**Hand-over note: pool floor cleaner, after the visit to a pool equipment wholesaler**

The wholesaler sells to owners of private pools who are tired of pushing a brush and vacuum head by hand. He wants a cleaner that sits at the end of the pool hose, wanders over the floor by itself and sends the dirt to the pool's own filter. He expects to sell 30,000 a year.

**What it works with**
- Its only power is the filter pump's suction: 4.5 to 7 m³/h, at up to 0.3 bar below the pool's pressure. The pump must never have its water cut off, even for a moment.
- The hose is standard 38 mm pool hose with push-on cuffs. It must not wind itself up as the cleaner wanders.

**What it must do**
- Stay on the floor and the right way up in pools up to 3 m deep, and get itself away from walls and steps.
- Pick up sand and leaves. Any piece up to 15 mm that gets into the cleaner's body must go on to the hose.
- Run unattended for 6 hours a day through a six-month season, in chlorinated water and full sun.
- Bear being lifted out by the hose while full of water: a 100 N pull in line with the hose connection.
- Let the owner clear a blockage at the poolside without tools.

**Limits**
- At most 800 mm long, 450 mm wide and 650 mm high, with any moving piece in its highest position.
- At most 2 kg dry, without the hose, so that anyone can carry it in one hand.

**The maker**
A plastics moulder who assembles by hand. He has no unscrewing moulds and can't mould two materials in one piece.

**Design reasoning**

**1. Get a push out of flowing water**

There is no power but the flow. Three drives come into question.
- A turbine with gears and wheels needs blade gaps above 15 mm, and its gears and bearings run in sandy water.
- One tube with a flap that shuts gives a good kick, but cuts off the pump at every beat. The brief forbids that.
- Two tubes, shut in turn, give the same kick while one is always open. I take this.

When a tube shuts, its water stops and pushes the cleaner the way the tube leans. The blow is density × flow × length, so the bore drops out. With 410 mm tubes it is 1000 × 0.00125 × 0.41 = 0.51 N s at 4.5 m³/h, and 0.80 N s at 7 m³/h.

**2. Lean the tubes within the size limits**

The hose end lies 698 mm along the tubes' line, which starts 40 mm above the floor. At 30 degrees more of the blow points forward, but the cleaner grows to about 813 mm long. At 60 degrees it stands about 653 mm high. Both break the brief. At 45 degrees it measures 706 by 546 mm, and 0.36 to 0.56 N s of each blow points forward.

The tubes are 32 × 2 mm PVC pipe, 45 mm apart. Their 28 mm bore passes the dirt, at 3.2 m/s at most.

**3. A valve that can't shut both ways at once**

A TPU wedge rocks on its round nose between two seats in the head. Its faces stand 29 degrees apart and the seats 44 degrees, so it swings 15 degrees and always leaves one side open. A pinned flap would put a bearing in the sand. The wedge's nose just lies in a notch, and two 4 mm stubs in 5.2 mm holes keep it there when the pump is off.

It must also leave its seat by itself. A sill keeps each port short, and only a raised face shuts it, overlapping the sill by 1.3 mm. The flank round that face stands back 2 mm, so the chamber's pressure gets under it. I estimate 0.13 N m of opening moment on the weaker seat at 6 m³/h, which a tank must prove. It falls with the square of the flow, to about 0.07 N m at 4.5 m³/h.

**4. Let a 15 mm piece through**

The tightest place is between the wedge's open lip and the edge of the inlet plate's hole: 15.2 mm with the wedge on its lower seat. At the sill there are 15.8 mm. After that the way is never under 23 mm across.

The chamber's core has to draw along the tubes, and the nose wall would stand in its way. So that wall belongs to a separate foot, cemented round a tongue under the head.

**5. Hold the floor without sticking to it**

A soft TPU disc, 400 mm across, confines the suction. A flat disc would suck itself tight and stop the flow along the floor. This one has:
- 120 hollow pleats, open at the rim, each about 6.5 mm high and 4.8 mm wide at the floor: 2200 mm² in all;
- twelve runners that hold its plain centre off the floor;
- relief through two windows in the head, 37 × 18 mm each, which also take in what is stirred up.

I estimate about 20 N of hold-down, to be tested. The disc turns freely: its 3.4 mm lip runs in a 4.2 mm groove between the foot's flange and a soft foot pad. The pad's six shoes leave channels 11 mm high.

**6. Stay upright and get off steps**

- **Float:** it displaces about 0.205 l and weighs about 0.046 kg, so it lifts 1.55 N. It sits 115 mm out on an arm that swings 90 degrees between two stops. A fixed float would have to stand up in air as well.
- **Ballast:** a stainless bar, 22 × 50 mm, weighs 0.15 kg. Its welded pod also shuts in about 14 ml of air, so together they pull down with 1.15 N in water. The bar hangs below the tubes, about 0.46 m lower than the raised float. Laid on its side, where the arm may stay down and leave only 0.34 m, the cleaner still has about 1.15 × 0.34 = 0.39 N m to right it.
- **Hoop:** 352 mm across, of HDPE. On the leading side it stands about 25 mm past the disc, so a riser meets it before the disc.
- **Strap:** an HDPE bow below the tubes keeps step edges off them, and carries the ballast in a welded pod.

**7. Let the hose turn under suction**

At 0.3 bar the suction pulls the spigot inward. Bearing on a narrow foot, 33 mm in mean diameter, it feels 0.03 × 855 = 26 N. On PTFE with a friction of 0.1 that is 26 × 0.1 × 16.5 = 43 N mm. A bearing at 45 mm would take 2.5 times as much. The same face is the seal; a small leak inward does no harm under water.

A threaded nut needs an unscrewing mould, so the nut is a quarter-turn bayonet with a stop and a detent.

**8. Carry 100 N without screws**

The pull runs from spigot to nut, globe, tubes and head.
- **Bayonet:** two lugs overlap by 24 × 1.2 mm each. 100 / 58 = 1.7 MPa.
- **Tube latches:** two barbs hold each end of each tube, 25 N apiece, on about 2 mm² of the tube's hole. That is about 12.5 MPa, or 25 MPa if one tube takes the whole pull. This is the most loaded contact in the path. The barb's tongue, 8 × 1.6 mm, then sees 50 / 12.8 + 50 × 1.2 / 3.4 = 22 MPa. ASA yields at about 40 MPa. A twist of the tube frees them.

**9. Making**

- **ASA mouldings:** head, foot, globe shells, nut, collar and float cups. They are stiff, bear sun and take solvent cement.
- **TPU mouldings:** disc, foot pad and wedge. The pad is a separate snap-on piece, because it can't be moulded onto the foot.
- **HDPE mouldings:** hoop, strap, pod cap and float arm, which bend and take knocks. HDPE doesn't cement, so the pod is hot-plate welded.
- **PP mouldings:** spigot, inlet plate and float axle.
- **Sawn:** the tubes, from extruded pipe, cross-drilled in a jig, and the ballast. A 410 mm moulded tube would need a very long core.
- **Bought:** split PTFE ring, PTFE washer, headed A4 pin and E-clip.

There are no cables or motors, and the only hose is the pool's own.

**10. Assembly and service**

1. Cement the foot to the head. Put in the wedge from below, then snap in the inlet plate.
2. Snap on the hoop and push in both tubes.
3. Weld the pod over the ballast and click the strap into the head.
4. Cement the globe. Add ring, spigot, washer and nut, then collar, arm, pin and clip.
5. Push the globe onto the tubes, which also clicks in the strap's upper end.
6. Cement the float and pin it in its fork with the axle.
7. Fit the disc and snap on the pad.

To clear a blockage, the owner pulls off pad and disc, frees the inlet plate with a finger and takes out the wedge.

**11. Check against the brief**

- **Size:** met. 706 × 400 × 546 mm, and about 586 mm high with the float up, within 800 × 450 × 650 mm.
- **Mass:** 1.7 kg by estimate, against 2 kg allowed, to be weighed.
- **Pump never cut off:** met by the wedge's geometry: 29 degrees between seats 44 degrees apart, so one port is always open.
- **Flow at the pump's suction:** to be tested. I estimate a loss of 12 kPa at 6 m³/h, so 16 kPa at 7. Some water also leaks in round the latches at the head and is lost to the foot; that is to be measured too.
- **15 mm pieces:** met inside the body at nominal sizes, with only 0.2 mm to spare. Moulding tolerances can use that up, so the inlet plate's hole must be lengthened before release, and the way tested on mouldings. A round piece over about 3.5 mm can't pass under the pleats while the disc lies flat, and must come in by a window.
- **100 N pull:** met by calculation, at 25 MPa against 40, if a tube's two barbs share the load. If they don't, they must reach deeper than 0.7 mm, and their tongues must be thicker than 1.6 mm. Latches and the hose cuff's grip on the spigot to be pulled on samples.
- **38 mm hose, free to turn:** the spigot's 35 mm tip enters the cuff and its 42 mm bead stretches it; fit and torque to be tested.
- **3 m depth:** the float's 2.4 mm ends see about 5 MPa, an eighth of ASA's yield. Its cemented seams are to be leak-tested.
- **Clearing without tools:** no step needs a tool; the hand forces are to be tested.
- **Season's duty:** to be tested. At 6 cycles a second the wedge makes about 23 million a season.
- **Staying down and upright, steps and walls, sand and leaves, sun and chlorine:** to be tested.
- **30,000 a year:** not shown; mould cavities and hand-assembly time have to be worked out.

The weakest point is the valve: that it keeps rocking over the whole range of flow is unproved until a tank test. If it stalls, its raised faces or the inlet plate's hole must be resized.

design.py (build123d, millimetres) builds the pieces and their assembly, and ends with product, the parts list, where each made piece names the folder of its shop programs. Its other words: bodies: what moves as one, the first standing still; joins: how the copies of a body hold; joints: a tree, each at 0 in the pose drawn; holds_by: the pair that keeps a setting, or hand, or load; flexible: thin and springy; stops: copies that meet at the end of a range; order: each copy with the way it comes from, and how far; show: about six seconds of the product at work; yearly: how many are made in a year; spec: the ratings, loads, sizes and flows of such a product; turn: leaves its place by turning. Part 1 of 2:

FILE: design.py
"""Twin-tube suction pool cleaner with a wedge valve."""
import math

from build123d import *


# Layout. The tube frame has z along the tubes and x across them, toward the lower tube.
TUBE_SLOPE = 45
AXIS_HEIGHT = 40  # where the line between the tubes crosses the foot's axis
TUBE_D, TUBE_WALL, TUBE_PITCH = 32, 2, 45  # 32 x 2 PVC pipe
TUBE_START, TUBE_LENGTH = 113, 410
SOCKET_BORE = TUBE_D + 0.1  # push-in socket for 32 mm pipe, at its bottom; the draft widens it
LATCH_W, LATCH_T, LATCH_SLIT = 8, 1.6, 1.2  # a springy tongue in each side of each socket
LATCH_TIP, LATCH_ROOT = 4.2, 17  # from the socket's bottom
LATCH_BARB, LATCH_HOLE_D = 0.7, 6  # how deep its barb stands in the tube's hole
BARB_HALF, BARB_LONG, BARB_R, BARB_FLANK, BARB_RAMP = 2.3, 3.2, LATCH_HOLE_D / 2 - 0.1, 40, 22
BARB_CATCH, LATCH_ROOM = 3, 0.5  # the barb's catch, from the socket's bottom; the room past it, which takes up a sawn tube's length
LATCH_HOLE_AT = BARB_CATCH - LATCH_ROOM + LATCH_HOLE_D / 2  # from the tube's end
DRAFT, BORE_DRAFT = 1, 0.5
LEAD_IN = 0.5
PLAY = 0.25  # running play between mouldings
SEAM_PLAY = 0.1  # beside the tongue of a cemented seam
SLIP = 0.3  # over a size that slides into a moulded seat

# Disc
DISC_R, DISC_WEB_R, DISC_PLAIN_R = 200, 196, 126
DISC_WALL, DISC_LIP, DISC_LIP_R = 2.8, 3.4, 58
DISC_SEAT = 14  # underside at the bore
DISC_SHOULDER = 8.6  # underside where the fins begin
FIN_COUNT, FIN_TOP, FIN_DRAFT, FIN_FALL = 120, 1.4, 17, 5
FIN_CREST = [(DISC_PLAIN_R - 9, 11.2), (165, 12.3), (DISC_R - 1, 8.5)]
FIN_ROOT = (158, 6.3)  # lies within the web
PLEAT_WALL, PLEAT_ROOF = 1.1, 2  # each fin is a pleat, open below and at the rim
RUNNER_COUNT, RUNNER_SPAN, RUNNER_T, RUNNER_CLEAR = 12, (70, 142), 1.8, 3  # ribs that keep the plain centre off the floor
VENT_COUNT, VENT_D, VENT_R, VENT_ANGLE = 3, 8, 85, 44

# Foot
FLANGE_R, FLANGE_Z, FLANGE_T = 59, 21.5, 3.6
FLANGE_FLAT_R = 50
HEAD_SEAT, SEAT_FLOOR = 15.2, 1.5  # floor of the socket in which the head's tongue is cemented, and its thickness
TONGUE_X, TONGUE_HALF = (-35, 40.8), (27.2, 26.7)  # the tongue's front and back, and its half width there
MOUTH_X, MOUTH_HALF = (-38, 36.5), 25.2
SKIRT_R, SKIRT_WALL = 51, 2.5
LEG_W, LEG_END, LEG_BARB = 10, 7, 1.2  # the skirt's snap legs, one in each shoe of the pad
PAD_R, PAD_MOUTH_R, PAD_HEIGHT = 58, 38, HEAD_SEAT - SEAT_FLOOR
SHOE_COUNT, SHOE_W, SHOE_R, SHOE_RAMP, CHANNEL_H = 6, 18, 43, 2, 11  # the channels lie between the pad's shoes

# Head: its shoulder and back are the two seats of the wedge
HEAD_HALF, HEAD_EDGE_R = 26.8, 6
APEX, APEX_R, SEAT_ANGLE = 120, 7.6, 22
FRONT_X, FRONT_SLOPE, BROW_R = -41, 72, 8
BACK_SLOPE = TUBE_SLOPE + SEAT_ANGLE
LINTEL, LINTEL_REACH = 9, 46  # below this the nose wall belongs to the foot, so that the chamber's core draws along the tubes
ENTRY_WALL, VALVE_WALL, CHEEK_WALL, DUCT_WALL = 2.5, 3.4, 4, 2.8
DUCT_START, DUCT_TAPER = 24, 2
PORT_START = 45  # a sill across each duct keeps its port short, so that the wedge overhangs it
SOCKET_R, SOCKET_TOP, RIM_TAB, WEB_HALF = 19, 133, (6, 1.7, 2), 8
WINDOW_X, WINDOW_Z, WINDOW_RADII = (-28, 9), (22, 40), (5, 9)
SIDE_HOLE_D, CATCH_HOLE, BLEED_HOLE = 4, (-19.5, 57), (-17.5, 68)
CATCH_BOSS = (7, 0.6)  # the ring round the lower hole: across, high
CREASE_AT, CREASE_SPAN, CREASE_SIZE = 10, (-1, 34), (1.2, 0.3)  # the line on each flank behind the window
RIB_T = 3.2
# height over the foot's axis, slope, nose, widest place, half width, tail
UPPER_FIN, LOWER_FIN = (81, 6, -43, -12, 37, 57), (54.5, 12, -49, -18, 33, 49)
UPPER_SLOT_AT, UPPER_SLOT = (-40.5, 0, 15), (13, 20)  # its place in the tube frame; depth, half width
LOWER_SLOT = (-36, 3, 7)  # where it begins in x, depth, half width
NOSE_TIP_Z = 45.5  # the lower fin's tip lies level, so that its slide can draw
TAIL_FINS = [(42, 69), (53.5, 82), (65, 95)]  # height over the foot's axis, tip
TAIL_ROOT, TAIL_SLOPE, TAIL_HALF, TAIL_R = 36, -4, 25.5, 20
TAIL_REACH = 54.2  # a land for the gate on the top fin's tip
TAIL_WEB = [(39, FLANGE_Z), (51, FLANGE_Z), (68, 49), (68, 62), (53, 62)]

# Valve
PIVOT = APEX - APEX_R / math.sin(math.radians(SEAT_ANGLE))
WEDGE_NOSE_R, WEDGE_LIP, WEDGE_LENGTH, WEDGE_SIDE_GAP = 4, 3, 75, 0.6
WEDGE_WIDTH = 2 * (HEAD_HALF - CHEEK_WALL - WEDGE_SIDE_GAP)  # at the inlet plate; it narrows as the chamber does
WEDGE_ANGLE, WEDGE_WALL, WEDGE_HOLLOW = 29, 2.6, 7  # its tail is hollow between two lips
WEDGE_SWING = 2 * SEAT_ANGLE - WEDGE_ANGLE
FACE_SPAN, FACE_HALF, FACE_RELIEF = (22, 62), 15.5, 2  # the face that shuts a port, from the nose; the flank round it stands back
FACE_CORNER_R = 4  # the face covers the port's corners at the sill
STUB_D, STUB_REACH, STUB_HOLE_D = 4, 23.1, 5.2  # two stubs hang the nose in wide holes under the hoop's skirt
PLATE_TOP, PLATE_T, PLATE_LEDGE = 16, 2.4, 3.5
INLET_SIZE, INLET_OFFSET = (47, 38), 0.5  # off centre, so that the throat is narrowest when the wedge lies on its lower seat
PLATE_RIB, PLATE_KEY = (1.8, 6), (3, 3.6)  # thick, deep
EAR_W, EAR_T, REAR_PEG_X = 14, 2.2, 28.4
PEG_HIGH, PEG_TIP_D, PEG_RAMP = 1.2, 1.5, 35

# Hoop: its ring leans a little off square to the tubes
HOOP_SEAT, HOOP_TILT, HOOP_SHIFT = 122, 4, -4
HOOP_R, HOOP_DISH, HOOP_FLAT_R = 171, 13, 66
RING_SECTION, SPOKE_SECTION, TINE_SECTION = (10.5, 5.8), (13, 5.4), (10, 5)
SPOKE_COUNT, SPOKE_START, SPOKE_BEND_R, TINE_R = 3, 43, 60, 60
NOSE_FLARE, SIDE_FLARE, FLARE_HALVES = (32, 62), (18, 54), (16, 3.5)  # from and to which radius the hub flares into a spoke; half widths there
HUB_T, HUB_HALF, HUB_NOSE, HUB_TAIL = 5.8, 30, -49, 41
HUB_SKIRT_WALL, HUB_SKIRT_END = 2.7, 97
HUB_CATCH, HUB_BARB = 34, 3  # the hub's barbs hook behind a square shoulder on the lower socket
LIP_R, LIP_T = 22.5, 2.8

# Globe and swivel
GLOBE_AT, GLOBE_WALL = 578, 3
GLOBE_R, GLOBE_SIDE, GLOBE_HALF = 60, 43, 52  # half axes: across the tubes, to the side, along the tubes
GLOBE_SOCKET_START, GLOBE_SOCKET_R, GLOBE_LEG_R = 496, 18.6, 20
SEAM_W, SEAM_DEEP = 1.8, 0.8
BALL_SEAM_X, BALL_SEAM_R = 22.5, 68  # the curved seams of the ball pattern
TONGUE, GLOBE_LAP = 3, 1.85  # the tongue's height, and how far under the skin it stands
NECK_R, NECK_RING_R, NECK_RING_TOP, NECK_TOP = 27, 29, 627, 650
NECK_ROOT, LEG_ROOT, LEG_ROOM_END = 30, -30, -20  # from the globe's centre: where neck and legs end inside it
SWIVEL_SEAT, OUTLET_R, NECK_BORE_R = 629, 15.2, 24.6
LUG_R, LUG_HALF, LUG_SPAN = 23.1, 12, (640.5, 645)  # two bayonet lugs in the neck: inside radius, half width, from and to
LUG_CORE_Y = 19.4  # the steel under the lugs comes up through two slots in the seat, which the bearing ring covers
NUT_TURN, NUT_STOP, NUT_PIP = 90, 3, (1.5, 0.35)  # the turn that locks it; its stop's width; its detent's radius and bite
RING_BORE, RING_D, RING_T, RING_SLIT, WASHER_BORE, WASHER_D = 31, 49, 1, 0.1, 42.5, 46
THRUST_R, SHOULDER_R, SHOULDER_SPAN, END_PLAY = 17.3, 22.9, (2, 4.5), 0.5
JOURNAL_R, JOURNAL_LAND, WAIST_R = 21, 3.5, 18.7  # the spigot runs on two short lands
NUT_RIM, NUT_FLUTES = 5, 36
HOSE_D, SPIGOT_END, SPIGOT_BORE = 38, 698, 32.6  # takes the cuff of a 38 mm (1 1/2 inch) pool hose
SPIGOT_BEADS = [(660, JOURNAL_R), (667, 20.6)]

# Collar
COLLAR_AT, COLLAR_PITCH, COLLAR_RIB_T = 514, 9.5, 3.5
COLLAR_HALF = COLLAR_PITCH + COLLAR_RIB_T / 2
COLLAR_SIZE, COLLAR_WALL = (112, 54), 2.7
COLLAR_EYE, COLLAR_BLOCK = 49.5, (54, 10)

# Float and arm
FLOAT_AT, FLOAT_R, FLOAT_HALF, FLOAT_EDGE_R, FLOAT_WALL = (-122, 421), 37.5, 26, 13, 2.4
ARM_SECTION, ARM_BEND_R, ARM_ANGLE, ARM_SWING = (13, 5.4), 48, 65, 90
ARM_EYE_R, ARM_HEEL, ARM_HEEL_AT, ARM_ROOT = 4, 4.25, 6.5, 22
ARM_BACK = (COLLAR_PITCH - COLLAR_RIB_T) / 2  # from the pin to the face that meets the collar's middle rib
ARM_PIVOT = (-48.5, COLLAR_AT - COLLAR_PITCH / 2)
PIN_D, PIN_LENGTH, PIN_HEAD = 3, 22, (5, 1)  # headed pin with a groove
CLIP_GROOVE, CLIP_D, CLIP_T = 1.9, 4.5, 0.5  # DIN 6799 E-clip
FORK_DEPTH, FORK_HALF, FORK_CORNER_R, FORK_SECTION = 48, 29, 8, (4.4, 6.6)
FORK_BOSS_R = 6
FORK_BACK = FORK_HALF + FORK_SECTION[0] / 2 + 0.2
AXLE_HEAD_R, AXLE_HEAD_T = 4.5, 1.6
AXLE_D, AXLE_NECK_D, AXLE_BARB, AXLE_NOSE, AXLE_SLIT, AXLE_FLATS = 6, 4.6, 0.65, 3, (1.9, 15), 3.2
FLOAT_TUBE_R, FLOAT_TONGUE = 5.8, 2

# Strap and weight
STRAP_SECTION = (16, 5.2)
STRAP_FOOT, STRAP_SOCKET = (45, 84), 2 * COLLAR_PITCH
STRAP_TOP = (COLLAR_EYE, COLLAR_AT - COLLAR_HALF)
STRAP_BENDS = [((STRAP_FOOT[0], 98), 12), ((131, 98), 48), ((119, 246), 100), ((105, 310), 300), ((90, 472), 18), ((COLLAR_EYE, 479), 20)]
TANG_W, TANG_T, TANG_CORE_W, TANG_NECK = 18.4, 5.6, 12, 8  # over its legs; thick; its solid core, and how far that stands out of the socket
TANG_LEG, TANG_LEG_ROOT, TANG_TAB, TANG_SPLAY = 1.6, 15.5, 6.5, 0.8  # the legs: thick, rooted so deep, their pinch tabs so long and so splayed
TANG_BARB, TANG_CATCH, TANG_RAMP = 1, COLLAR_RIB_T, 3.2
POD_AT, POD_HALF, POD_R, POD_WALL = 192, 46, 16, 2.4
POD_CAP_HALF, POD_ROOM_HALF, POD_SCARF, SADDLE_AT = 41.5, 39, 45, 18
BALLAST_D, BALLAST_LENGTH = 22, 50


def tan(angle):
    return math.tan(math.radians(angle))


def way(slope):
    """The direction in the plane of the tubes that rises at this angle."""
    return Vector(math.cos(math.radians(slope)), 0, math.sin(math.radians(slope)))


def square_to(origin, slope):
    """The plane through origin whose normal rises at this angle."""
    return Plane(origin, x_dir=way(slope - 90), z_dir=way(slope))


def side_of(plane):
    """A plane's side view: its x to the right, its normal upward."""
    return Plane(plane.origin, x_dir=plane.x_dir, z_dir=-plane.y_dir)


TUBES = square_to((0, 0, AXIS_HEIGHT), TUBE_SLOPE)
HOOP = square_to(TUBES.from_local_coords((0, 0, HOOP_SEAT)), TUBE_SLOPE + HOOP_TILT)
TUBE_XS = (-TUBE_PITCH / 2, TUBE_PITCH / 2)
FLOAT_CENTRE = Vector(FLOAT_AT[0] - ARM_PIVOT[0], 0, FLOAT_AT[1] - ARM_PIVOT[1])  # from the arm's pivot
FORK = square_to(FLOAT_CENTRE, 180 - ARM_ANGLE)
POD_RUN = Vector(STRAP_BENDS[2][0]) - Vector(STRAP_BENDS[1][0])
POD = square_to((STRAP_BENDS[1][0][0] + POD_RUN.X / POD_RUN.Y * (POD_AT - STRAP_BENDS[1][0][1]), 0, POD_AT), math.degrees(math.atan2(POD_RUN.Y, POD_RUN.X)))


def turned(points):
    """A solid of revolution about z from (radius, height) points."""
    with BuildPart() as part:
        with BuildSketch(Plane.XZ):
            Polygon(*points, align=None)
        revolve(axis=Axis.Z)
    return part.part


def across(points, half, plane=Plane.XZ):
    """A side view, drawn out to both sides with draft."""
    with BuildPart() as part:
        with BuildSketch(plane):
            Polygon(*points, align=None)
        extrude(amount=half, both=True, taper=DRAFT)
    return part.part


def rib(outline, plane, thick):
    """A plate with this outline that thins toward both sides, for draft."""
    reach = outline.bounding_box().max.Y + 1
    edge = thick / 2 - reach * tan(0.6)
    with BuildPart() as part:
        extrude(plane * outline, thick, both=True)
        with BuildSketch(Plane(plane.origin, x_dir=plane.y_dir, z_dir=plane.x_dir)):
            Polygon((0, thick / 2), (-reach, edge), (-reach, -edge), (0, -thick / 2), (reach, -edge), (reach, edge), align=None)
        extrude(amount=DISC_R, both=True, mode=Mode.INTERSECT)
    return part.part


def strip_section(width, thick):
    """The section of strap and float arm: slightly crowned, with round edges. Its width lies along y."""
    edge = thick / 2 - width / 2 * tan(2)
    with BuildSketch() as sketch:
        Polygon((thick / 2, 0), (edge, width / 2), (-edge, width / 2), (-thick / 2, 0), (-edge, -width / 2), (edge, -width / 2), align=None)
        fillet([v for v in sketch.vertices() if abs(v.Y) > 1], 2)
    return sketch.sketch


def bent_line(start, bends, end):
    """Straights and arcs in the xz plane; bends are (corner, radius)."""
    with BuildLine(Plane.XZ) as line:
        FilletPolyline(start, *[corner for corner, _ in bends], end, radius=[radius for _, radius in bends])
    return line.wire()


# ---------------------------------------------------------------- disc and foot
def disc_dome(inner, outer):
    """An arc between two (radius, height) points, about a centre on the disc's axis."""
    centre = (math.hypot(*inner) ** 2 - math.hypot(*outer) ** 2) / (2 * (inner[1] - outer[1]))
    return Edge.make_three_point_arc(inner, (DISC_PLAIN_R, centre + math.sqrt(inner[0] ** 2 + (inner[1] - centre) ** 2 - DISC_PLAIN_R ** 2)), outer)


def disc_underside():
    """The section of the room under the disc."""
    with BuildSketch() as sketch:
        with BuildLine():
            Polyline((DISC_WEB_R - 6, 0), (DISC_WEB_R - 6, -5), (0, -5), (0, DISC_SEAT), (DISC_LIP_R, DISC_SEAT))
            add(disc_dome((DISC_LIP_R, DISC_SEAT), (DISC_WEB_R - 6, 0)))
        make_face()
    return sketch.sketch


def pleat(inset=0.0, past=0.0):
    """A fin with an arched crest, solid; it grows out of the plain centre and stands out at the edge.
    With an inset it is the way under the fin, by which water and dirt come in along the floor"""
    (r0, z0), (r1, z1), (r2, z2) = FIN_CREST
    fall, deep, roof = -tan(FIN_FALL), 18, inset * PLEAT_ROOF / PLEAT_WALL
    apex = z1 - fall * r1 + FIN_TOP / 2 / tan(FIN_DRAFT) - inset / way(FIN_DRAFT).Z
    crest = [(r0, z0 - roof), (r1, z1 - roof), (r2 + past + roof * (DISC_R - r2) / z2, z2 - roof)]
    with BuildPart() as fin:
        with BuildSketch(Plane.XZ):
            with BuildLine():
                ThreePointArc(*crest)
                Polyline(crest[2], (DISC_R + past, -past), (DISC_WEB_R - 5 - 2 * inset, -past), (FIN_ROOT[0], FIN_ROOT[1] - 1.5 * roof), (r0, z0 - 0.5 - 1.5 * roof), crest[0])
            make_face()
        extrude(amount=5, both=True)
        with BuildSketch(Plane((0, 0, apex), x_dir=(0, 1, 0), z_dir=(1, 0, fall))):
            Polygon((0, 0), (-deep * tan(FIN_DRAFT), -deep), (deep * tan(FIN_DRAFT), -deep), align=None)
        extrude(amount=DISC_R + 10, mode=Mode.INTERSECT)
    return fin.part


def disc_runner():
    """A rib under the plain centre, with sloping ends"""
    start, end = RUNNER_SPAN
    with BuildPart() as runner:
        with BuildSketch(Plane.XZ):
            Polygon((start, DISC_SEAT + 0.5), (start + 12, RUNNER_CLEAR), (end - 6, RUNNER_CLEAR), (end, DISC_SHOULDER - 1), (DISC_PLAIN_R, DISC_SHOULDER + 1), align=None)
        extrude(amount=RUNNER_T, both=True)
        for y in (1, -1):
            split(bisect_by=Plane((0, y * RUNNER_T / 2, RUNNER_CLEAR), z_dir=(0, y, -tan(DRAFT))), keep=Keep.BOTTOM)
    return runner.part


def make_disc():
    bore, lip = SKIRT_R + 2 * PLAY, DISC_SEAT + DISC_LIP
    with BuildPart() as web:
        with BuildSketch(Plane.XZ):
            with BuildLine():
                Polyline((DISC_WEB_R - 0.2, DISC_WALL - 0.8), (DISC_WEB_R, 0), (bore - 1, 0), (bore + 0.2, lip), (DISC_LIP_R, lip), (DISC_LIP_R + 4, DISC_SEAT + DISC_WALL))
                add(disc_dome((DISC_LIP_R + 4, DISC_SEAT + DISC_WALL), (DISC_WEB_R - 0.2, DISC_WALL - 0.8)))
            make_face()
            add(disc_underside(), mode=Mode.SUBTRACT)
        revolve(axis=Axis.Z)
        with PolarLocations(0, RUNNER_COUNT, 180 / FIN_COUNT):
            add(disc_runner())
        with BuildSketch(Plane.XY.offset(lip)):
            with PolarLocations(VENT_R, VENT_COUNT, VENT_ANGLE, rotate=False):
                Circle(VENT_D / 2)
        extrude(amount=DISC_SHOULDER - lip, mode=Mode.SUBTRACT)
        fin, tunnel = pleat(), pleat(PLEAT_WALL, 0.3)
        with PolarLocations(0, FIN_COUNT):
            add(fin)
            add(tunnel, mode=Mode.SUBTRACT)
    return web.part


def leg_outline():
    """The outside of a snap leg, from its lead-in upward; the barb's back slopes, so that the pad pulls off."""
    return [(SKIRT_R - 0.3, LEG_END), (SKIRT_R + LEG_BARB, CHANNEL_H - 1.4), (SKIRT_R + LEG_BARB, CHANNEL_H - 0.7), (SKIRT_R, CHANNEL_H)]


def shoe_outline(inner, outer, width):
    """Part of a ring, between parallel sides."""
    with BuildSketch() as sketch:
        Circle(outer)
        Circle(inner, mode=Mode.SUBTRACT)
        Rectangle(2 * outer, width, align=(Align.MIN, Align.CENTER), mode=Mode.INTERSECT)
    return sketch.sketch


def make_foot_pad():
    """Soft sole: a ring, which is the lower wall of the disc's groove, on six shoes; the foot's legs click in through it"""
    inner = SKIRT_R - SKIRT_WALL
    with BuildPart() as shoe:
        add(turned([(SHOE_R + 0.6, 0), (PAD_R - SHOE_RAMP - 1, 0), (PAD_R - SHOE_RAMP, 1.5), (PAD_R, CHANNEL_H), (SHOE_R, CHANNEL_H)]))
        with BuildSketch(Plane.XY.offset(CHANNEL_H)):
            Rectangle(2 * PAD_R, SHOE_W, align=(Align.MIN, Align.CENTER))
        extrude(amount=-CHANNEL_H, taper=3, mode=Mode.INTERSECT)
        extrude(shoe_outline(inner - 1.6, SKIRT_R + LEG_BARB + 0.8, LEG_W + 2), CHANNEL_H, taper=DRAFT, mode=Mode.SUBTRACT)
    with BuildPart() as pad:
        add(turned([(PAD_MOUTH_R, CHANNEL_H), (PAD_R, CHANNEL_H), (PAD_R - 0.1, PAD_HEIGHT), (PAD_MOUTH_R + 0.1, PAD_HEIGHT)]))
        slot = extrude(Plane.XY.offset(CHANNEL_H) * shoe_outline(inner - 0.1, SKIRT_R + 0.05, LEG_W + SLIP), PAD_HEIGHT - CHANNEL_H, taper=-4, mode=Mode.PRIVATE)
        with PolarLocations(0, SHOE_COUNT, 180 / SHOE_COUNT):
            add(slot, mode=Mode.SUBTRACT)
            add(shoe.part)
    return pad.part


# ---------------------------------------------------------------- tube latch
# Its z runs from the socket's bottom toward the mouth. A tube clicks in; a twist lifts the barbs out of its holes.
def latch_slots():
    """What frees the tongue in the +y side of a socket: a slot round three of its sides, and a recess in which it lifts."""
    half, back = LATCH_W / 2, SOCKET_BORE / 2 + LATCH_T
    with BuildPart() as slots:
        with BuildSketch(Plane.XZ.offset(-back)):
            Rectangle(LATCH_W + 2 * LATCH_SLIT, LATCH_ROOT, align=(Align.CENTER, Align.MIN))
        extrude(amount=-HUB_HALF + back, taper=-DRAFT)
        with BuildSketch(Plane.XZ.offset(-back)):
            Rectangle(LATCH_W + 2 * LATCH_SLIT, LATCH_ROOT, align=(Align.CENTER, Align.MIN))
            with Locations((0, LATCH_TIP)):
                Rectangle(2 * half, LATCH_ROOT, align=(Align.CENTER, Align.MIN), mode=Mode.SUBTRACT)
        extrude(amount=back - TUBE_D / 2 + 1.2)
    return slots.part


def barb_bar(length):
    """A bar with the barb's section, which slopes to both sides, from the socket's bottom."""
    crest, root, back = TUBE_D / 2 - LATCH_BARB, SOCKET_BORE / 2 + 0.3, SOCKET_BORE / 2 + LATCH_T
    side = [(BARB_HALF - (root - crest) / tan(BARB_FLANK), crest), (BARB_HALF, root), (BARB_HALF, back)]
    with BuildPart() as bar:
        with BuildSketch():
            Polygon(*side, *[(-x, y) for x, y in reversed(side)], align=None)
        extrude(amount=length)
    return bar.part


def latch_barb():
    """The barb on the tongue's tip. Its catch is upright and curved as the tube's hole is, so that a pull can't lift it."""
    with BuildPart() as barb:
        add(barb_bar(LATCH_TIP + BARB_LONG))
        split(bisect_by=Plane((0, TUBE_D / 2 - LATCH_BARB, LATCH_TIP + 0.5), z_dir=(0, -1, tan(BARB_RAMP))), keep=Keep.BOTTOM)
        with BuildSketch(Plane.XZ):
            with Locations((0, BARB_CATCH + BARB_R)):
                Circle(BARB_R)
                Rectangle(LATCH_W, LATCH_ROOT, align=(Align.CENTER, Align.MIN))
        extrude(amount=-SOCKET_R, mode=Mode.INTERSECT)
    return barb.part


def latch_places(bottom, turn=0):
    """Both sides of both sockets, whose bottoms lie at this height; turned by 180 degrees, their mouths look down."""
    return [Pos(x, 0, bottom) * Rot(0, turn, 0) * Rot(0, 0, side) for x in TUBE_XS for side in (0, 180)]


# ---------------------------------------------------------------- head and valve
def flank(y, wall, draft=BORE_DRAFT):
    """A side face of the head, or with a wall its inside; the two close in along the tubes."""
    return Plane(TUBES.from_local_coords((0, y * (HEAD_HALF - wall), PLATE_TOP)), z_dir=Vector(0, y, 0) + TUBES.z_dir * tan(draft))


def head_box():
    """The valve housing, solid."""
    tip, shoulder = TUBES.from_local_coords((0, 0, APEX)), TUBE_SLOPE - SEAT_ANGLE
    base = FLANGE_Z - 1
    toe = FRONT_X + (base - FLANGE_Z) / tan(FRONT_SLOPE)
    run = (tip.Z - base - (tip.X - toe) * tan(shoulder)) / (tan(FRONT_SLOPE) - tan(shoulder))
    with BuildPart() as box:
        with BuildSketch(Plane.XZ) as side:
            Polygon((toe, base), (tip.X - (tip.Z - base) / tan(BACK_SLOPE), base), (tip.X, tip.Z), (toe + run, base + run * tan(FRONT_SLOPE)), align=None)
            brow, apex = side.vertices().sort_by(Axis.Y)[-2:]
            fillet(apex, APEX_R)
            fillet(side.vertices().sort_by_distance(brow)[0], BROW_R)
        extrude(amount=HEAD_HALF + 1, both=True, taper=DRAFT)
        for y in (1, -1):
            split(bisect_by=flank(y, 0), keep=Keep.BOTTOM)
        flanks = [box.faces().sort_by(Axis.Y)[k] for k in (0, -1)]
        fillet([e for f in flanks for e in f.edges() if e.center().Z > FLANGE_Z], HEAD_EDGE_R)
        split(bisect_by=Plane.XY.offset(FLANGE_Z))
    return box.part


def head_tongue(grow=0.0, floor=HEAD_SEAT):
    """The plug under the head, solid, with a flat end; grown, it is the foot's socket"""
    (front, back), (wide, slim) = TONGUE_X, TONGUE_HALF
    side = [(front - grow, wide + grow), (back + grow - slim * tan(DRAFT), slim + grow)]
    with BuildPart() as tongue:
        with BuildSketch(Plane.XY.offset(FLANGE_Z)) as plan:
            Polygon(*[(x, -y) for x, y in side], (back + grow, 0), *reversed(side), align=None)
            fillet(plan.vertices().group_by(Axis.X)[-2], HEAD_EDGE_R + 0.5 + grow)
        extrude(amount=floor - FLANGE_Z, taper=DRAFT)
    return tongue.part


def seat_reach(wall, s):
    """How far the inside of shoulder and back lies from the middle, at s along the tubes."""
    return (APEX - s) * tan(SEAT_ANGLE) - wall / way(SEAT_ANGLE).X


def valve_chamber():
    """The V in which the wedge rocks; its round tip is the wedge's notch."""
    start, end = PLATE_TOP - 0.5, seat_reach(ENTRY_WALL, PLATE_TOP) - PLATE_LEDGE
    knee = PLATE_TOP + (seat_reach(VALVE_WALL, PLATE_TOP) - end) / tan(SEAT_ANGLE)
    with BuildPart() as room:
        with BuildSketch(side_of(TUBES)) as side:
            Polygon((-end, knee), (-end - 0.1, start), (end + 0.1, start), (end, knee), (0, APEX - VALVE_WALL / way(SEAT_ANGLE).Z), align=None)
            fillet(side.vertices().sort_by(Axis.Y)[-1], APEX_R - VALVE_WALL)
        extrude(amount=HEAD_HALF, both=True)
        for y in (1, -1):
            split(bisect_by=flank(y, CHEEK_WALL), keep=Keep.BOTTOM)
        flanks = [room.faces().sort_by(Axis.Y)[k] for k in (0, -1)]
        fillet([e for f in flanks for e in f.edges() if TUBES.to_local_coords(e.center()).Z > PLATE_TOP], HEAD_EDGE_R - CHEEK_WALL)
        # the room before each duct's sill
        r = duct_radius(DUCT_START + 2)
        with Locations(*[TUBES * Pos(u, 0, 0) for u in TUBE_XS]):
            add(turned([(0, DUCT_START), (r + 0.15, DUCT_START), (r, PORT_START - DUCT_WALL), (0, PORT_START - DUCT_WALL)]))
    return room.part


def entry_room(length=70):
    """The room before the chamber, open along the tubes; the step between the two is the inlet plate's seat."""
    half = HEAD_HALF - ENTRY_WALL
    with BuildPart() as room:
        with BuildSketch(TUBES.offset(PLATE_TOP)):
            RectangleRounded(2 * seat_reach(ENTRY_WALL, PLATE_TOP), 2 * half, HEAD_EDGE_R - ENTRY_WALL)
        extrude(amount=-length, taper=-0.75)
        with BuildSketch(TUBES.offset(LINTEL)):
            Rectangle(LINTEL_REACH, 2 * half + 0.4, align=(Align.MAX, Align.CENTER))
        extrude(amount=PLATE_TOP - LINTEL - length, taper=-0.75)
        # inside the tongue its back wall stands upright
        with BuildSketch(Plane.XY.offset(FLANGE_Z)):
            with Locations((MOUTH_X[1], 0)):
                RectangleRounded(20, 2 * half, HEAD_EDGE_R - ENTRY_WALL, align=(Align.MAX, Align.CENTER))
        extrude(amount=HEAD_SEAT - FLANGE_Z - 1, taper=-0.6)
    return room.part


def plate_key(grow=0.0):
    """A rib on the head's back wall; it enters a notch in the inlet plate, which so goes in one way only"""
    (thick, deep), end = PLATE_KEY, seat_reach(ENTRY_WALL, PLATE_TOP)
    with BuildPart() as key:
        with BuildSketch(Plane.XY.offset(0.5)):
            with Locations((end - PLATE_LEDGE + 0.3 - grow, 0)):
                Rectangle(PLATE_LEDGE + 0.5 + grow, thick + 2 * grow, align=(Align.MIN, Align.CENTER))
        extrude(amount=-deep - 0.5, taper=2)
    return key.part


def duct_radius(s):
    return TUBE_D / 2 - TUBE_WALL - (TUBE_START - s) * tan(DUCT_TAPER)


def duct_room():
    """One duct with its tube socket."""
    mouth = SOCKET_BORE / 2 + (SOCKET_TOP - TUBE_START) * tan(BORE_DRAFT)
    return turned([(0, PORT_START), (duct_radius(PORT_START), PORT_START), (duct_radius(TUBE_START), TUBE_START), (SOCKET_BORE / 2, TUBE_START), (mouth, SOCKET_TOP - LEAD_IN),
                   (mouth + LEAD_IN, SOCKET_TOP), (mouth + LEAD_IN + 0.1, SOCKET_TOP + 5), (0, SOCKET_TOP + 5)])


def nose_slot(plane, deep, half, length):
    """A D-shaped slot between the nose and a fin; its straight side lies on the plane's y axis."""
    with BuildSketch(plane) as outline:
        Ellipse(deep, half)
        Rectangle(2 * deep, 3 * half, align=(Align.MIN, Align.CENTER), mode=Mode.SUBTRACT)
    low = outline.sketch.face()
    with BuildPart() as slot:
        loft([low, low.scale(1 + length / 200, about=low.center()).translate(plane.z_dir * length)], ruled=True)
    return slot.part


def upper_slot(length=25):
    return nose_slot(square_to(TUBES.from_local_coords(UPPER_SLOT_AT), TUBE_SLOPE + 90), *UPPER_SLOT, length)


def nose_fin(height, slope, nose, widest, half, tail):
    with BuildSketch() as outline:
        with BuildLine():
            EllipticalCenterArc((widest, 0), widest - nose, half, start_angle=90, arc_size=180)
            FilletPolyline((widest, half), (tail - 10, half - 1), (tail, HEAD_HALF - 2), radius=20)
            FilletPolyline((widest, -half), (tail - 10, 1 - half), (tail, 2 - HEAD_HALF), radius=20)
            Line((tail, HEAD_HALF - 2), (tail, 2 - HEAD_HALF))
        make_face()
    return rib(outline.sketch, square_to((0, 0, height), 90 + slope), RIB_T)


def tail_fin(height, tip):
    root = TAIL_ROOT + (height - TAIL_FINS[0][0]) / tan(BACK_SLOPE)
    with BuildSketch() as outline:
        with Locations((root, 0)):
            Rectangle(tip - root, 2 * TAIL_HALF, align=(Align.MIN, Align.CENTER))
        fillet(outline.vertices().group_by(Axis.X)[-1], TAIL_R)
    return rib(outline.sketch, square_to((0, 0, height), 90 + TAIL_SLOPE), RIB_T - 0.4)


def tang_slot(start, end):
    """The slot for a tang of the strap, along z, wider toward end."""
    with BuildPart() as slot:
        with BuildSketch(Plane.XY.offset(start)):
            Rectangle(TANG_T + 0.1, TANG_W + 0.1)
        extrude(amount=end - start, taper=-BORE_DRAFT)
    return slot.part


PEG = TUBES.to_local_coords(Vector(CATCH_HOLE[0], 0, CATCH_HOLE[1])) - Vector(0, 0, PLATE_TOP)


def side_holes():
    """Windows and small holes through the near wall of the head."""
    x, mouth = STRAP_FOOT
    with BuildPart() as holes:
        with BuildSketch(Plane.XZ.offset(HEAD_HALF - 6)) as sketch:
            with Locations((WINDOW_X[0], WINDOW_Z[0])):
                Rectangle(WINDOW_X[1] - WINDOW_X[0], WINDOW_Z[1] - WINDOW_Z[0], align=Align.MIN)
            for k, radius in zip((0, -1), WINDOW_RADII):
                fillet(sketch.vertices().group_by(Axis.X)[k].sort_by(Axis.Y)[-1], radius)
            with Locations(CATCH_HOLE, BLEED_HOLE):
                Circle(SIDE_HOLE_D / 2)
        extrude(amount=8)
        # for the inlet plate's rear peg, the wedge's stub and the strap's barb
        with BuildSketch(side_of(TUBES).offset(HEAD_HALF - 8)):
            with Locations((REAR_PEG_X, PLATE_TOP + PEG.Z)):
                Circle(SIDE_HOLE_D / 2)
            with Locations((0, PIVOT)):
                Circle(STUB_HOLE_D / 2)
        extrude(amount=10)
        with BuildSketch(side_of(TUBES).offset(TANG_W / 2 - 1)):
            with Locations((x, mouth - TANG_CATCH)):
                Rectangle(TANG_T + 0.5, TANG_RAMP + 0.5, align=(Align.CENTER, Align.MAX))
        extrude(amount=5)
    return holes.part


def flank_marks():
    """The ring round the near catch hole, and the line that runs down the flank behind the window."""
    (across_ring, ring), (wide, high) = CATCH_BOSS, CREASE_SIZE
    with BuildPart() as marks:
        with BuildSketch(side_of(TUBES).offset(HEAD_HALF - 0.3)):
            with Locations((PEG.X, PLATE_TOP + PEG.Z)):
                Circle(across_ring / 2 + 0.3)
        extrude(amount=ring + 0.45, taper=20)
        with BuildSketch(side_of(TUBES).offset(HEAD_HALF - 0.3)):
            with Locations((sum(CREASE_SPAN) / 2, CREASE_AT)):
                Rectangle(CREASE_SPAN[1] - CREASE_SPAN[0], wide + 0.4)
        extrude(amount=high + 0.35, taper=30)
    return marks.part


FRONT = square_to((FRONT_X, 0, FLANGE_Z), FRONT_SLOPE + 90)


def foot_mouth():
    with BuildPart() as mouth:
        with BuildSketch(Plane.XY.offset(FLANGE_Z + 0.2)):
            with Locations((MOUTH_X[0], 0)):
                Rectangle(MOUTH_X[1] - MOUTH_X[0], 2 * MOUTH_HALF, align=(Align.MIN, Align.CENTER))
        extrude(amount=PAD_HEIGHT - FLANGE_Z - 1, taper=-DRAFT)
    return mouth.part


def make_foot():
    """Flange, socket for the head, skirt for the disc, legs for the pad, and the nose wall with the tip of the lower fin."""
    under, inner = FLANGE_Z - FLANGE_T, SKIRT_R - SKIRT_WALL
    with BuildPart() as nose:
        add(nose_fin(NOSE_TIP_Z, -1, *LOWER_FIN[2:]))
        add(nose_slot(Plane((LOWER_SLOT[0], 0, NOSE_TIP_Z - 4)), *LOWER_SLOT[1:], 10), mode=Mode.SUBTRACT)
        add(head_box())
        split(bisect_by=FRONT.offset(-ENTRY_WALL - 0.3))
        split(bisect_by=TUBES.offset(LINTEL - SEAM_PLAY), keep=Keep.BOTTOM)
        for y in (1, -1):
            split(bisect_by=flank(y, ENTRY_WALL - SEAM_PLAY, 0.75), keep=Keep.BOTTOM)
    with BuildPart() as leg:
        add(turned([(inner + 0.05, PAD_HEIGHT), (inner + 0.3, LEG_END), *leg_outline(), (SKIRT_R, PAD_HEIGHT)]))
        with BuildSketch(Plane.XY.offset(PAD_HEIGHT)):
            Rectangle(2 * SKIRT_R, LEG_W, align=(Align.MIN, Align.CENTER))
        extrude(amount=LEG_END - PAD_HEIGHT, taper=2, mode=Mode.INTERSECT)
    with BuildPart() as foot:
        with BuildSketch(Plane.XZ) as section:
            Polygon((0, FLANGE_Z), (0, under), (inner - 0.05, under), (inner + 0.05, PAD_HEIGHT), (SKIRT_R, PAD_HEIGHT), (SKIRT_R, under),
                    (FLANGE_R, under + 0.3), (FLANGE_R - 0.05, FLANGE_Z - 0.3), (FLANGE_FLAT_R, FLANGE_Z), align=None)
            fillet(section.vertices().sort_by_distance((FLANGE_R, FLANGE_Z, 0))[0], 1)
        revolve(axis=Axis.Z)
        with PolarLocations(0, SHOE_COUNT, 180 / SHOE_COUNT):
            add(leg.part)
        # the socket for the head's tongue, and the mouth
        add(head_tongue(SEAM_PLAY + SKIRT_WALL, PAD_HEIGHT) & Cylinder(SKIRT_R - 1, 2 * under + 1, mode=Mode.PRIVATE))
        add(head_tongue(SEAM_PLAY), mode=Mode.SUBTRACT)
        add(nose.part)
        add(foot_mouth(), mode=Mode.SUBTRACT)
    return foot.part


def make_head():
    x, mouth = STRAP_FOOT
    with BuildPart() as head:
        # housing, and the fins that run round its nose
        add(nose_fin(*LOWER_FIN))
        add(nose_fin(*UPPER_FIN) - upper_slot())
        add(head_box())
        add(head_tongue())
        marks = flank_marks()
        add([marks, marks.mirror(Plane.XZ)])
        # fins and web at the back
        for fin in TAIL_FINS:
            add(tail_fin(*fin))
        add(across(TAIL_WEB, RIB_T / 2 - 0.2))
        # ducts, sockets and the web between them
        step = TUBE_START - DUCT_WALL
        duct = turned([(0, DUCT_START), (duct_radius(DUCT_START) + DUCT_WALL, DUCT_START), (duct_radius(step) + DUCT_WALL, step - 2), (SOCKET_R, step), (SOCKET_R, SOCKET_TOP), (0, SOCKET_TOP)])
        with Locations(*[TUBES * Pos(u, 0, 0) for u in TUBE_XS]):
            add(duct)
        add(across([(-WEB_HALF, PIVOT), (WEB_HALF, PIVOT), (WEB_HALF, SOCKET_TOP - 2), (-WEB_HALF, SOCKET_TOP - 2)], RIB_T / 2, side_of(TUBES)))
        # the tabs on the rims show where the tubes' holes belong
        with BuildSketch(TUBES.offset(SOCKET_TOP)):
            with GridLocations(TUBE_PITCH, 2 * SOCKET_R - RIM_TAB[1] - 0.7, 2, 2):
                Rectangle(*RIM_TAB[:2])
        extrude(amount=RIM_TAB[2], taper=5)
        # two lips hold the hoop's hub between them
        with BuildSketch(mode=Mode.PRIVATE) as lip:
            with Locations((-2, 0)):
                SlotCenterToCenter(TUBE_PITCH - 4, 2 * LIP_R)
        for side in (1, -1):
            add(rib(lip.sketch_local, HOOP.offset(side * (HUB_T + LIP_T + SLIP) / 2), LIP_T))
        add(across([(u, z * (HUB_T + LIP_T) / 2) for u, z in ((TUBE_XS[1], -1), (HUB_CATCH, -1), (HUB_CATCH, 1), (TUBE_XS[1], 1))], SOCKET_R + 0.05, side_of(HOOP)))
        # socket for the strap's lower tang
        wall, floor = TANG_T / 2 + ENTRY_WALL + 0.3, mouth - STRAP_SOCKET
        for start, end, half in ((x - wall, x + wall, TANG_W / 2 + DUCT_WALL), (x - 10, x - 4, 1.4)):
            add(across([(start, floor - 2), (end, floor - 2), (end, mouth), (start, mouth)], half, side_of(TUBES)))
        split(bisect_by=square_to(TUBES.from_local_coords((TAIL_REACH, 0, 0)), TUBE_SLOPE - 90), keep=Keep.BOTTOM)
        add(TUBES * Pos(x, 0, 0) * tang_slot(floor, mouth + 1), mode=Mode.SUBTRACT)
        # the water's way
        add([valve_chamber(), entry_room()], mode=Mode.SUBTRACT)
        add(TUBES * Pos(0, 0, PLATE_TOP) * plate_key())
        with Locations(*[TUBES * Pos(u, 0, 0) for u in TUBE_XS]):
            add(duct_room(), mode=Mode.SUBTRACT)
        with Locations(*[TUBES * place for place in latch_places(TUBE_START)]):
            add(latch_slots(), mode=Mode.SUBTRACT)
            add(latch_barb())
        holes = side_holes()
        add([holes, holes.mirror(Plane.XZ)], mode=Mode.SUBTRACT)
    return head.part


def wedge_outline(inset=0.0, relief=0.0):
    """The wedge from the side, hanging from its nose; the relief sets its flanks back."""
    half, nose = WEDGE_ANGLE / 2, WEDGE_NOSE_R - inset - relief
    tip, long = nose / way(half).Z, WEDGE_LENGTH * way(half + 1.5).X
    lip = (long + WEDGE_NOSE_R / way(half).Z) * tan(half) - FACE_RELIEF - WEDGE_LIP
    bowl = (lip ** 2 + WEDGE_HOLLOW ** 2) / (2 * WEDGE_HOLLOW)
    with BuildSketch() as sketch:
        Polygon((0, tip), (-(long - inset + tip) * tan(half), inset - long), ((long - inset + tip) * tan(half), inset - long), align=None)
        with Locations((0, WEDGE_HOLLOW - long - bowl)):
            Circle(bowl + inset, mode=Mode.SUBTRACT)
    return sketch.sketch


def make_wedge():
    """Rocks about its nose and shuts each duct in turn. Seated, it has the chamber's full pressure under its relieved flank,
    while the water that races past its other lip draws it over, so it starts by itself"""
    half, (start, end) = WEDGE_ANGLE / 2, FACE_SPAN
    side = WEDGE_WIDTH / 2 - (PIVOT - PLATE_TOP) * tan(BORE_DRAFT)  # half its width at the nose
    with BuildPart() as wedge:
        with BuildSketch(Plane.XZ) as outline:
            add(wedge_outline())
            fillet(outline.vertices().sort_by(Axis.Y)[-1], WEDGE_NOSE_R)
        extrude(amount=WEDGE_WIDTH / 2 + 1, both=True, taper=BORE_DRAFT)
        for y in (1, -1):
            split(bisect_by=Plane((0, y * side, 0), z_dir=(0, y, tan(BORE_DRAFT))), keep=Keep.BOTTOM)
        flanks = [wedge.faces().sort_by(Axis.Y)[k] for k in (0, -1)]
        chamfer([e for f in flanks for e in f.edges() if e.center().Z > -end], 1.1)
        # each flank stands back round the face that shuts the port
        for turn in (0, 180):
            with BuildSketch(Plane(Rot(0, 0, turn) * Rot(0, -half, 0) * Pos(WEDGE_NOSE_R - FACE_RELIEF, 0, 0) * Plane.YZ.location)):
                with Locations((0, -start)):
                    Rectangle(2 * WEDGE_WIDTH, WEDGE_LENGTH, align=(Align.CENTER, Align.MAX))
                RectangleRounded(2 * FACE_HALF, 2 * end, FACE_CORNER_R, mode=Mode.SUBTRACT)
            extrude(amount=FACE_RELIEF + 1, mode=Mode.SUBTRACT)
        with BuildSketch(mode=Mode.PRIVATE) as pocket:
            add(wedge_outline(WEDGE_WALL))
            Rectangle(WEDGE_LENGTH, 2 * (start - FACE_RELIEF - WEDGE_WALL), mode=Mode.INTERSECT)
            add(wedge_outline(WEDGE_WALL, FACE_RELIEF))
            Rectangle(WEDGE_LENGTH, STUB_D + 2, mode=Mode.SUBTRACT)
            Circle(WEDGE_NOSE_R + 2 * WEDGE_WALL, align=(Align.CENTER, Align.MIN), mode=Mode.SUBTRACT)
            with Locations((0, -0.6 * WEDGE_LENGTH)):
                Rectangle(WEDGE_LENGTH, WEDGE_WALL - 0.4, mode=Mode.SUBTRACT)
        for plane in (Plane.XZ, Plane(Vector(), x_dir=(-1, 0, 0), z_dir=(0, 1, 0))):
            extrude(plane.offset(WEDGE_WIDTH / 2) * pocket.sketch_local, (WEDGE_WALL - WEDGE_WIDTH) / 2, taper=BORE_DRAFT, mode=Mode.SUBTRACT)
            with Locations(plane):
                add(turned([(0, side - 1), (STUB_D / 2, side - 1), (STUB_D / 2 - 0.1, STUB_REACH - 0.4), (STUB_D / 2 - 0.5, STUB_REACH), (0, STUB_REACH)]))
    return wedge.part


PLATE_HALF = HEAD_HALF - ENTRY_WALL - 0.2


def make_inlet_plate():
    """Narrows the way in to a throat at each of the wedge's lips. The suction seats it on its ledge; four conical pegs
    on springy ears click into the head's side holes, and let a finger pull it out"""
    length, (rib_t, rib_deep) = 2 * (seat_reach(ENTRY_WALL, PLATE_TOP) - SLIP), PLATE_RIB
    peg_r = PEG_TIP_D / 2 + PEG_HIGH / tan(PEG_RAMP)
    with BuildPart() as plate:
        with BuildSketch(Plane.XY.offset(-PLATE_T)):
            RectangleRounded(length, 2 * PLATE_HALF, 4)
            with Locations((INLET_OFFSET, 0)):
                RectangleRounded(*INLET_SIZE, 6, mode=Mode.SUBTRACT)
        extrude(amount=PLATE_T, taper=DRAFT)
        add(plate_key(SLIP), mode=Mode.SUBTRACT)
        for y in (1, -1):
            with BuildSketch(Plane(((PEG.X + REAR_PEG_X) / 2, y * (PLATE_HALF - rib_t / 2), -PLATE_T))):
                Rectangle(REAR_PEG_X - PEG.X - EAR_W - 3, rib_t)
            extrude(amount=-rib_deep, taper=DRAFT)
            for x in (PEG.X, REAR_PEG_X):
                for z, width, thick in ((-PLATE_T, EAR_W - 1.5, EAR_T), (PEG.Z - peg_r - 0.3, 2 * peg_r + 0.6, EAR_T - 0.3)):
                    with BuildSketch(Plane((x, y * (PLATE_HALF - EAR_T / 2), z))):
                        Rectangle(width, thick)
                loft(ruled=True)
                with Locations(Plane((x, y * PLATE_HALF, PEG.Z), z_dir=(0, y, 0))):
                    add(turned([(0, -0.5), (peg_r, -0.5), (peg_r, 0), (PEG_TIP_D / 2, PEG_HIGH), (0, PEG_HIGH)]))
    return plate.part


def make_tube():
    with BuildPart() as tube:
        with BuildSketch():
            Circle(TUBE_D / 2)
            Circle(TUBE_D / 2 - TUBE_WALL, mode=Mode.SUBTRACT)
        extrude(amount=TUBE_LENGTH)
        # holes for the sockets' latches
        with BuildSketch(Plane.XZ):
            with Locations((0, LATCH_HOLE_AT), (0, TUBE_LENGTH - LATCH_HOLE_AT)):
                Circle(LATCH_HOLE_D / 2)
        extrude(amount=TUBE_D, both=True, mode=Mode.SUBTRACT)
    return tube.part


# ---------------------------------------------------------------- hoop
HOOP_RIM = HOOP_R - RING_SECTION[0] / 2
HOOP_RAMP = [(HOOP_FLAT_R, 0), (HOOP_R - 13, HOOP_DISH)]  # the spokes rise between these two places


def hoop_spoke():
    """A spoke that forks into three near the ring."""
    (r0, z0), (r1, z1) = HOOP_RAMP
    root, rise = HOOP_R - TINE_R, (z1 - z0) / (r1 - r0)
    tines = square_to((root, 0, (root - r0) * rise), 90 + math.degrees(math.atan(rise)))
    swing, half = Axis(tines.from_local_coords((TINE_R, 0, 0)), tines.z_dir), math.degrees(math.acos(TINE_R / (2 * HOOP_R))) - 1.5
    with BuildPart() as spoke:
        with BuildSketch(Plane.YZ.offset(SPOKE_START)):
            SlotOverall(*SPOKE_SECTION)
        sweep(path=bent_line((SPOKE_START, 0), [(corner, SPOKE_BEND_R) for corner in HOOP_RAMP], (HOOP_R, HOOP_DISH)))
        with BuildSketch(side_of(tines), mode=Mode.PRIVATE) as section:
            SlotOverall(*TINE_SECTION)
        revolve(section.sketch.rotate(swing, -half), swing, 2 * half)
    return spoke.part


def hub_outline(half, grow=0.0):
    """A U that is open toward the lower tube."""
    with BuildSketch() as sketch:
        with Locations((HUB_NOSE + HUB_HALF - HOOP_SHIFT, 0)):
            Circle(half)
            Rectangle(HUB_TAIL - HUB_NOSE - HUB_HALF + grow, 2 * half, align=(Align.MIN, Align.CENTER))
    return sketch.sketch


def make_hoop():
    gap, tail = SOCKET_R + SLIP, HUB_TAIL - HOOP_SHIFT
    upper, catch = 1.01 * TUBE_XS[0] - HOOP_SHIFT, HUB_CATCH - HOOP_SHIFT
    jaw = [(upper, gap), (catch, gap), (catch, SOCKET_R - HUB_BARB), (catch + 1.5, SOCKET_R - HUB_BARB), (tail + 1, gap + 2)]
    with BuildPart() as hoop:
        # hub: a clip that flares into the three spokes
        with BuildSketch() as hub:
            add(hub_outline(HUB_HALF))
            for k in range(SPOKE_COUNT):
                (start, end), (wide, slim) = SIDE_FLARE if k else NOSE_FLARE, FLARE_HALVES
                Polygon((start, -wide), (end, -slim), (end, slim), (start, wide), align=None, rotation=180 + 360 * k / SPOKE_COUNT)
            fillet([v for v in hub.vertices() if Vector(v).length > SIDE_FLARE[1] - 2 or v.X > tail - 1], 2.6)
            fillet([v for v in hub.vertices() if v.X < 14 and abs(v.Y) < HUB_HALF + 0.1 and Vector(v).length < 50 and (v.X > 0 or 5 < abs(v.Y) < 20)], 15)
            fillet([v for v in hub.vertices() if 20 < v.X < tail - 4 and abs(abs(v.Y) - HUB_HALF) < 0.1], 3)
        extrude(amount=HUB_T / 2, both=True)
        fillet(hoop.edges().group_by(Axis.Z)[0] + hoop.edges().group_by(Axis.Z)[-1], 2)
        with BuildSketch():
            with Locations((upper, 0)):
                Circle(gap)
            Polygon(*[(x, -y) for x, y in jaw], *reversed(jaw), align=None)
        extrude(amount=HUB_T, both=True, mode=Mode.SUBTRACT)
        # skirt, cut off square to the tubes
        with BuildPart():
            with BuildSketch():
                add(hub_outline(HUB_HALF - 0.05, -3))
                add(hub_outline(HUB_HALF - HUB_SKIRT_WALL - 0.2, 1), mode=Mode.SUBTRACT)
            extrude(amount=HUB_SKIRT_END - HOOP_SEAT - 6, taper=DRAFT)
            split(bisect_by=square_to((-HOOP_SHIFT, 0, HUB_SKIRT_END - HOOP_SEAT), 90 - HOOP_TILT))
        # ring and spokes
        with BuildSketch(Plane.XZ):
            with Locations((HOOP_R, HOOP_DISH)):
                SlotOverall(*RING_SECTION)
        revolve(axis=Axis.Z)
        with PolarLocations(0, SPOKE_COUNT, 180):
            add(hoop_spoke())
    return hoop.part


# ---------------------------------------------------------------- globe and swivel
def egg(radius, half):
    """An ellipsoid about z."""
    with BuildPart() as part:
        with BuildSketch(Plane.XZ):
            Ellipse(radius, half)
            split(bisect_by=Plane.YZ)
        revolve(axis=Axis.Z)
    return part.part.rotate(Axis.Z, 30)


def globe_ball(inset):
    with BuildPart() as ball:
        Sphere(GLOBE_HALF, rotation=(0, 0, 30))
        scale(by=tuple((half - inset) / GLOBE_HALF for half in (GLOBE_R, GLOBE_SIDE, GLOBE_HALF)), about=(0, 0, 0))
    return ball.part


def globe_dome(keep):
    """Half of the globe, solid, with the seams of a ball."""
    with BuildPart() as seams:
        with BuildSketch(Plane.XZ):
            with GridLocations(2 * (BALL_SEAM_X + BALL_SEAM_R), 0, 2, 1):
                Circle(BALL_SEAM_R + SEAM_W / 2)
                Circle(BALL_SEAM_R - SEAM_W / 2, mode=Mode.SUBTRACT)
            Rectangle(SEAM_W, 3 * GLOBE_HALF)
            Rectangle(3 * GLOBE_R, SEAM_W)
        extrude(amount=GLOBE_R + 5, both=True)
    with BuildPart() as dome:
        add(globe_ball(0))
        add(seams.part, mode=Mode.SUBTRACT)
        add(globe_ball(SEAM_DEEP))
        split(bisect_by=Plane.XY, keep=keep)
    return dome.part


def globe_plug(inset, high, taper):
    """An oval boss that stands on the globe's seam."""
    with BuildPart() as plug:
        for z in (0, high):
            with BuildSketch(Plane.XY.offset(z)):
                Ellipse(GLOBE_R - inset - z * tan(taper), GLOBE_SIDE - inset - z * tan(taper))
        loft(ruled=True)
    return plug.part

def globe_leg_room():
    """One tube socket, and the passage from it into the globe."""
    start, stop = GLOBE_SOCKET_START - GLOBE_AT, TUBE_START + TUBE_LENGTH - GLOBE_AT
    mouth, bore, leg = SOCKET_BORE / 2 + (stop - start) * tan(BORE_DRAFT), TUBE_D / 2 - TUBE_WALL, GLOBE_LEG_R - GLOBE_WALL
    return turned([(0, start), (mouth + LEAD_IN, start), (mouth, start + LEAD_IN), (SOCKET_BORE / 2, stop), (bore, stop), (bore + 0.1, stop + 2), (leg, stop + 5), (leg + 0.5, LEG_ROOM_END), (0, LEG_ROOM_END)])


def socket_outside(s):
    return GLOBE_SOCKET_R + (s - GLOBE_SOCKET_START) * tan(BORE_DRAFT)


def make_lower_shell():
    start, step = GLOBE_SOCKET_START - GLOBE_AT, COLLAR_AT + COLLAR_HALF - GLOBE_AT
    with BuildPart() as shell:
        add(globe_dome(Keep.BOTTOM))
        with GridLocations(TUBE_PITCH, 0, 2, 1):
            add(turned([(0, start), (GLOBE_SOCKET_R - LEAD_IN, start), (GLOBE_SOCKET_R, start + LEAD_IN), (socket_outside(step + GLOBE_AT), step), (GLOBE_LEG_R, step), (GLOBE_LEG_R + 0.4, LEG_ROOT), (0, LEG_ROOT)]))
        add(globe_ball(GLOBE_WALL), mode=Mode.SUBTRACT)
        add(globe_plug(GLOBE_LAP, TONGUE, 2) - globe_plug(GLOBE_WALL - 0.1, TONGUE, -DRAFT))
        with GridLocations(TUBE_PITCH, 0, 2, 1):
            add(globe_leg_room(), mode=Mode.SUBTRACT)
        with Locations(*latch_places(TUBE_START + TUBE_LENGTH - GLOBE_AT, 180)):
            add(latch_slots(), mode=Mode.SUBTRACT)
            add(latch_barb())
    return shell.part


def under_lugs():
    """The room under the neck's lugs, down through the seat"""
    start, end = SWIVEL_SEAT - 4 * GLOBE_WALL - GLOBE_AT, LUG_SPAN[0] - GLOBE_AT
    with BuildPart() as room:
        add(turned([(0, start), (NECK_BORE_R + 0.5, start), (NECK_BORE_R + 0.25, end), (0, end)]))
        with BuildSketch(Plane.XY.offset(start)):
            with GridLocations(0, 2 * LUG_CORE_Y + NECK_R - 1, 1, 2):
                Rectangle(2 * LUG_HALF + 1, NECK_R)
        extrude(amount=end - start, taper=DRAFT, mode=Mode.INTERSECT)
    return room.part


def make_upper_shell():
    ring, seat, top, low, high = (s - GLOBE_AT for s in (NECK_RING_TOP, SWIVEL_SEAT, NECK_TOP, *LUG_SPAN))
    with BuildPart() as lugs:
        add(turned([(LUG_R, low), (NECK_R - 1, low), (NECK_R - 1, high), (LUG_R + LEAD_IN, high), (LUG_R + 0.05, high - LEAD_IN)]))
        with BuildSketch(Plane.XY.offset(low)):
            Rectangle(2 * LUG_HALF, 4 * NECK_R)
        extrude(amount=high - low, taper=DRAFT, mode=Mode.INTERSECT)
    with BuildPart() as shell:
        add(globe_dome(Keep.TOP))
        add(turned([(0, NECK_ROOT), (NECK_RING_R + 0.3, NECK_ROOT), (NECK_RING_R, ring - 1), (NECK_RING_R - 1, ring), (NECK_R + 0.1, ring), (NECK_R, top), (0, top)]))
        add(globe_ball(GLOBE_WALL), mode=Mode.SUBTRACT)
        add(globe_plug(GLOBE_LAP - SEAM_PLAY, TONGUE + SLIP, 2), mode=Mode.SUBTRACT)
        # outlet, seat of the bearing ring, and the bayonet for the nut
        add(turned([(0, NECK_ROOT), (NECK_R - 1, NECK_ROOT), (NECK_R - 2.2, seat - 4.5), (NECK_R - 4, seat - GLOBE_WALL), (OUTLET_R + 1, seat - GLOBE_WALL + 0.3), (OUTLET_R, seat - 1.5), (OUTLET_R - 0.05, seat),
                    (NECK_BORE_R, seat), (NECK_BORE_R + 0.2, top - LEAD_IN), (NECK_BORE_R + 0.2 + LEAD_IN, top), (0, top)]), mode=Mode.SUBTRACT)
        add(under_lugs(), mode=Mode.SUBTRACT)
        add(lugs.part)
    return shell.part


def ptfe_washer(bore, across_rim):
    with BuildPart() as ring:
        with BuildSketch():
            Circle(across_rim / 2)
            Circle(bore / 2, mode=Mode.SUBTRACT)
        extrude(amount=RING_T)
    return ring.part


def make_bearing_ring():
    """Takes the suction's thrust and seals under the spigot's narrow foot; it is slit, to wind in past the neck's lugs"""
    with BuildPart() as ring:
        add(ptfe_washer(RING_BORE, RING_D))
        Box(RING_D, RING_SLIT, 3 * RING_T, align=(Align.MIN, Align.CENTER, Align.CENTER), mode=Mode.SUBTRACT)
    return ring.part


def make_thrust_washer():
    """Takes the hose's pull, between the spigot's shoulder and the nut"""
    return ptfe_washer(WASHER_BORE, WASHER_D)


SPIGOT_AT = SWIVEL_SEAT + RING_T
WASHER_AT = SPIGOT_AT + SHOULDER_SPAN[1]


def make_spigot():
    end, nose, (low, high) = SPIGOT_END - SPIGOT_AT, HOSE_D / 2, SHOULDER_SPAN
    (first, first_r), (second, second_r) = [(s - SPIGOT_AT, r) for s, r in SPIGOT_BEADS]
    journal, slope = NECK_TOP + NUT_RIM + 1 - SPIGOT_AT, JOURNAL_R - WAIST_R
    with BuildPart() as spigot:
        with BuildSketch(Plane.XZ):
            with BuildLine():
                Polyline((nose + 0.7, first - 2), (nose + 0.7, journal + 0.5), (JOURNAL_R, journal), (JOURNAL_R, journal - JOURNAL_LAND), (WAIST_R, journal - JOURNAL_LAND - slope),
                         (WAIST_R, high + JOURNAL_LAND + slope), (JOURNAL_R, high + JOURNAL_LAND), (JOURNAL_R, high + 0.2), (JOURNAL_R + 0.2, high), (SHOULDER_R, high),
                         (SHOULDER_R, low + LEAD_IN), (SHOULDER_R - LEAD_IN, low), (THRUST_R + low, low), (THRUST_R, 0),
                         (SPIGOT_BORE / 2 - end * tan(BORE_DRAFT), 0), (SPIGOT_BORE / 2, end), (nose - 1.5, end), (nose - 0.5, end - 2), (nose + 0.5, second + 2))
                ThreePointArc((nose + 0.5, second + 2), (second_r, second), (nose + 0.6, second - 2))
                Line((nose + 0.6, second - 2), (nose + 0.7, first + 2))
                ThreePointArc((nose + 0.7, first + 2), (first_r, first), (nose + 0.7, first - 2))
            make_face()
        revolve(axis=Axis.Z)
    return spigot.part


NUT_TIP = WASHER_AT + RING_T + END_PLAY - NECK_TOP
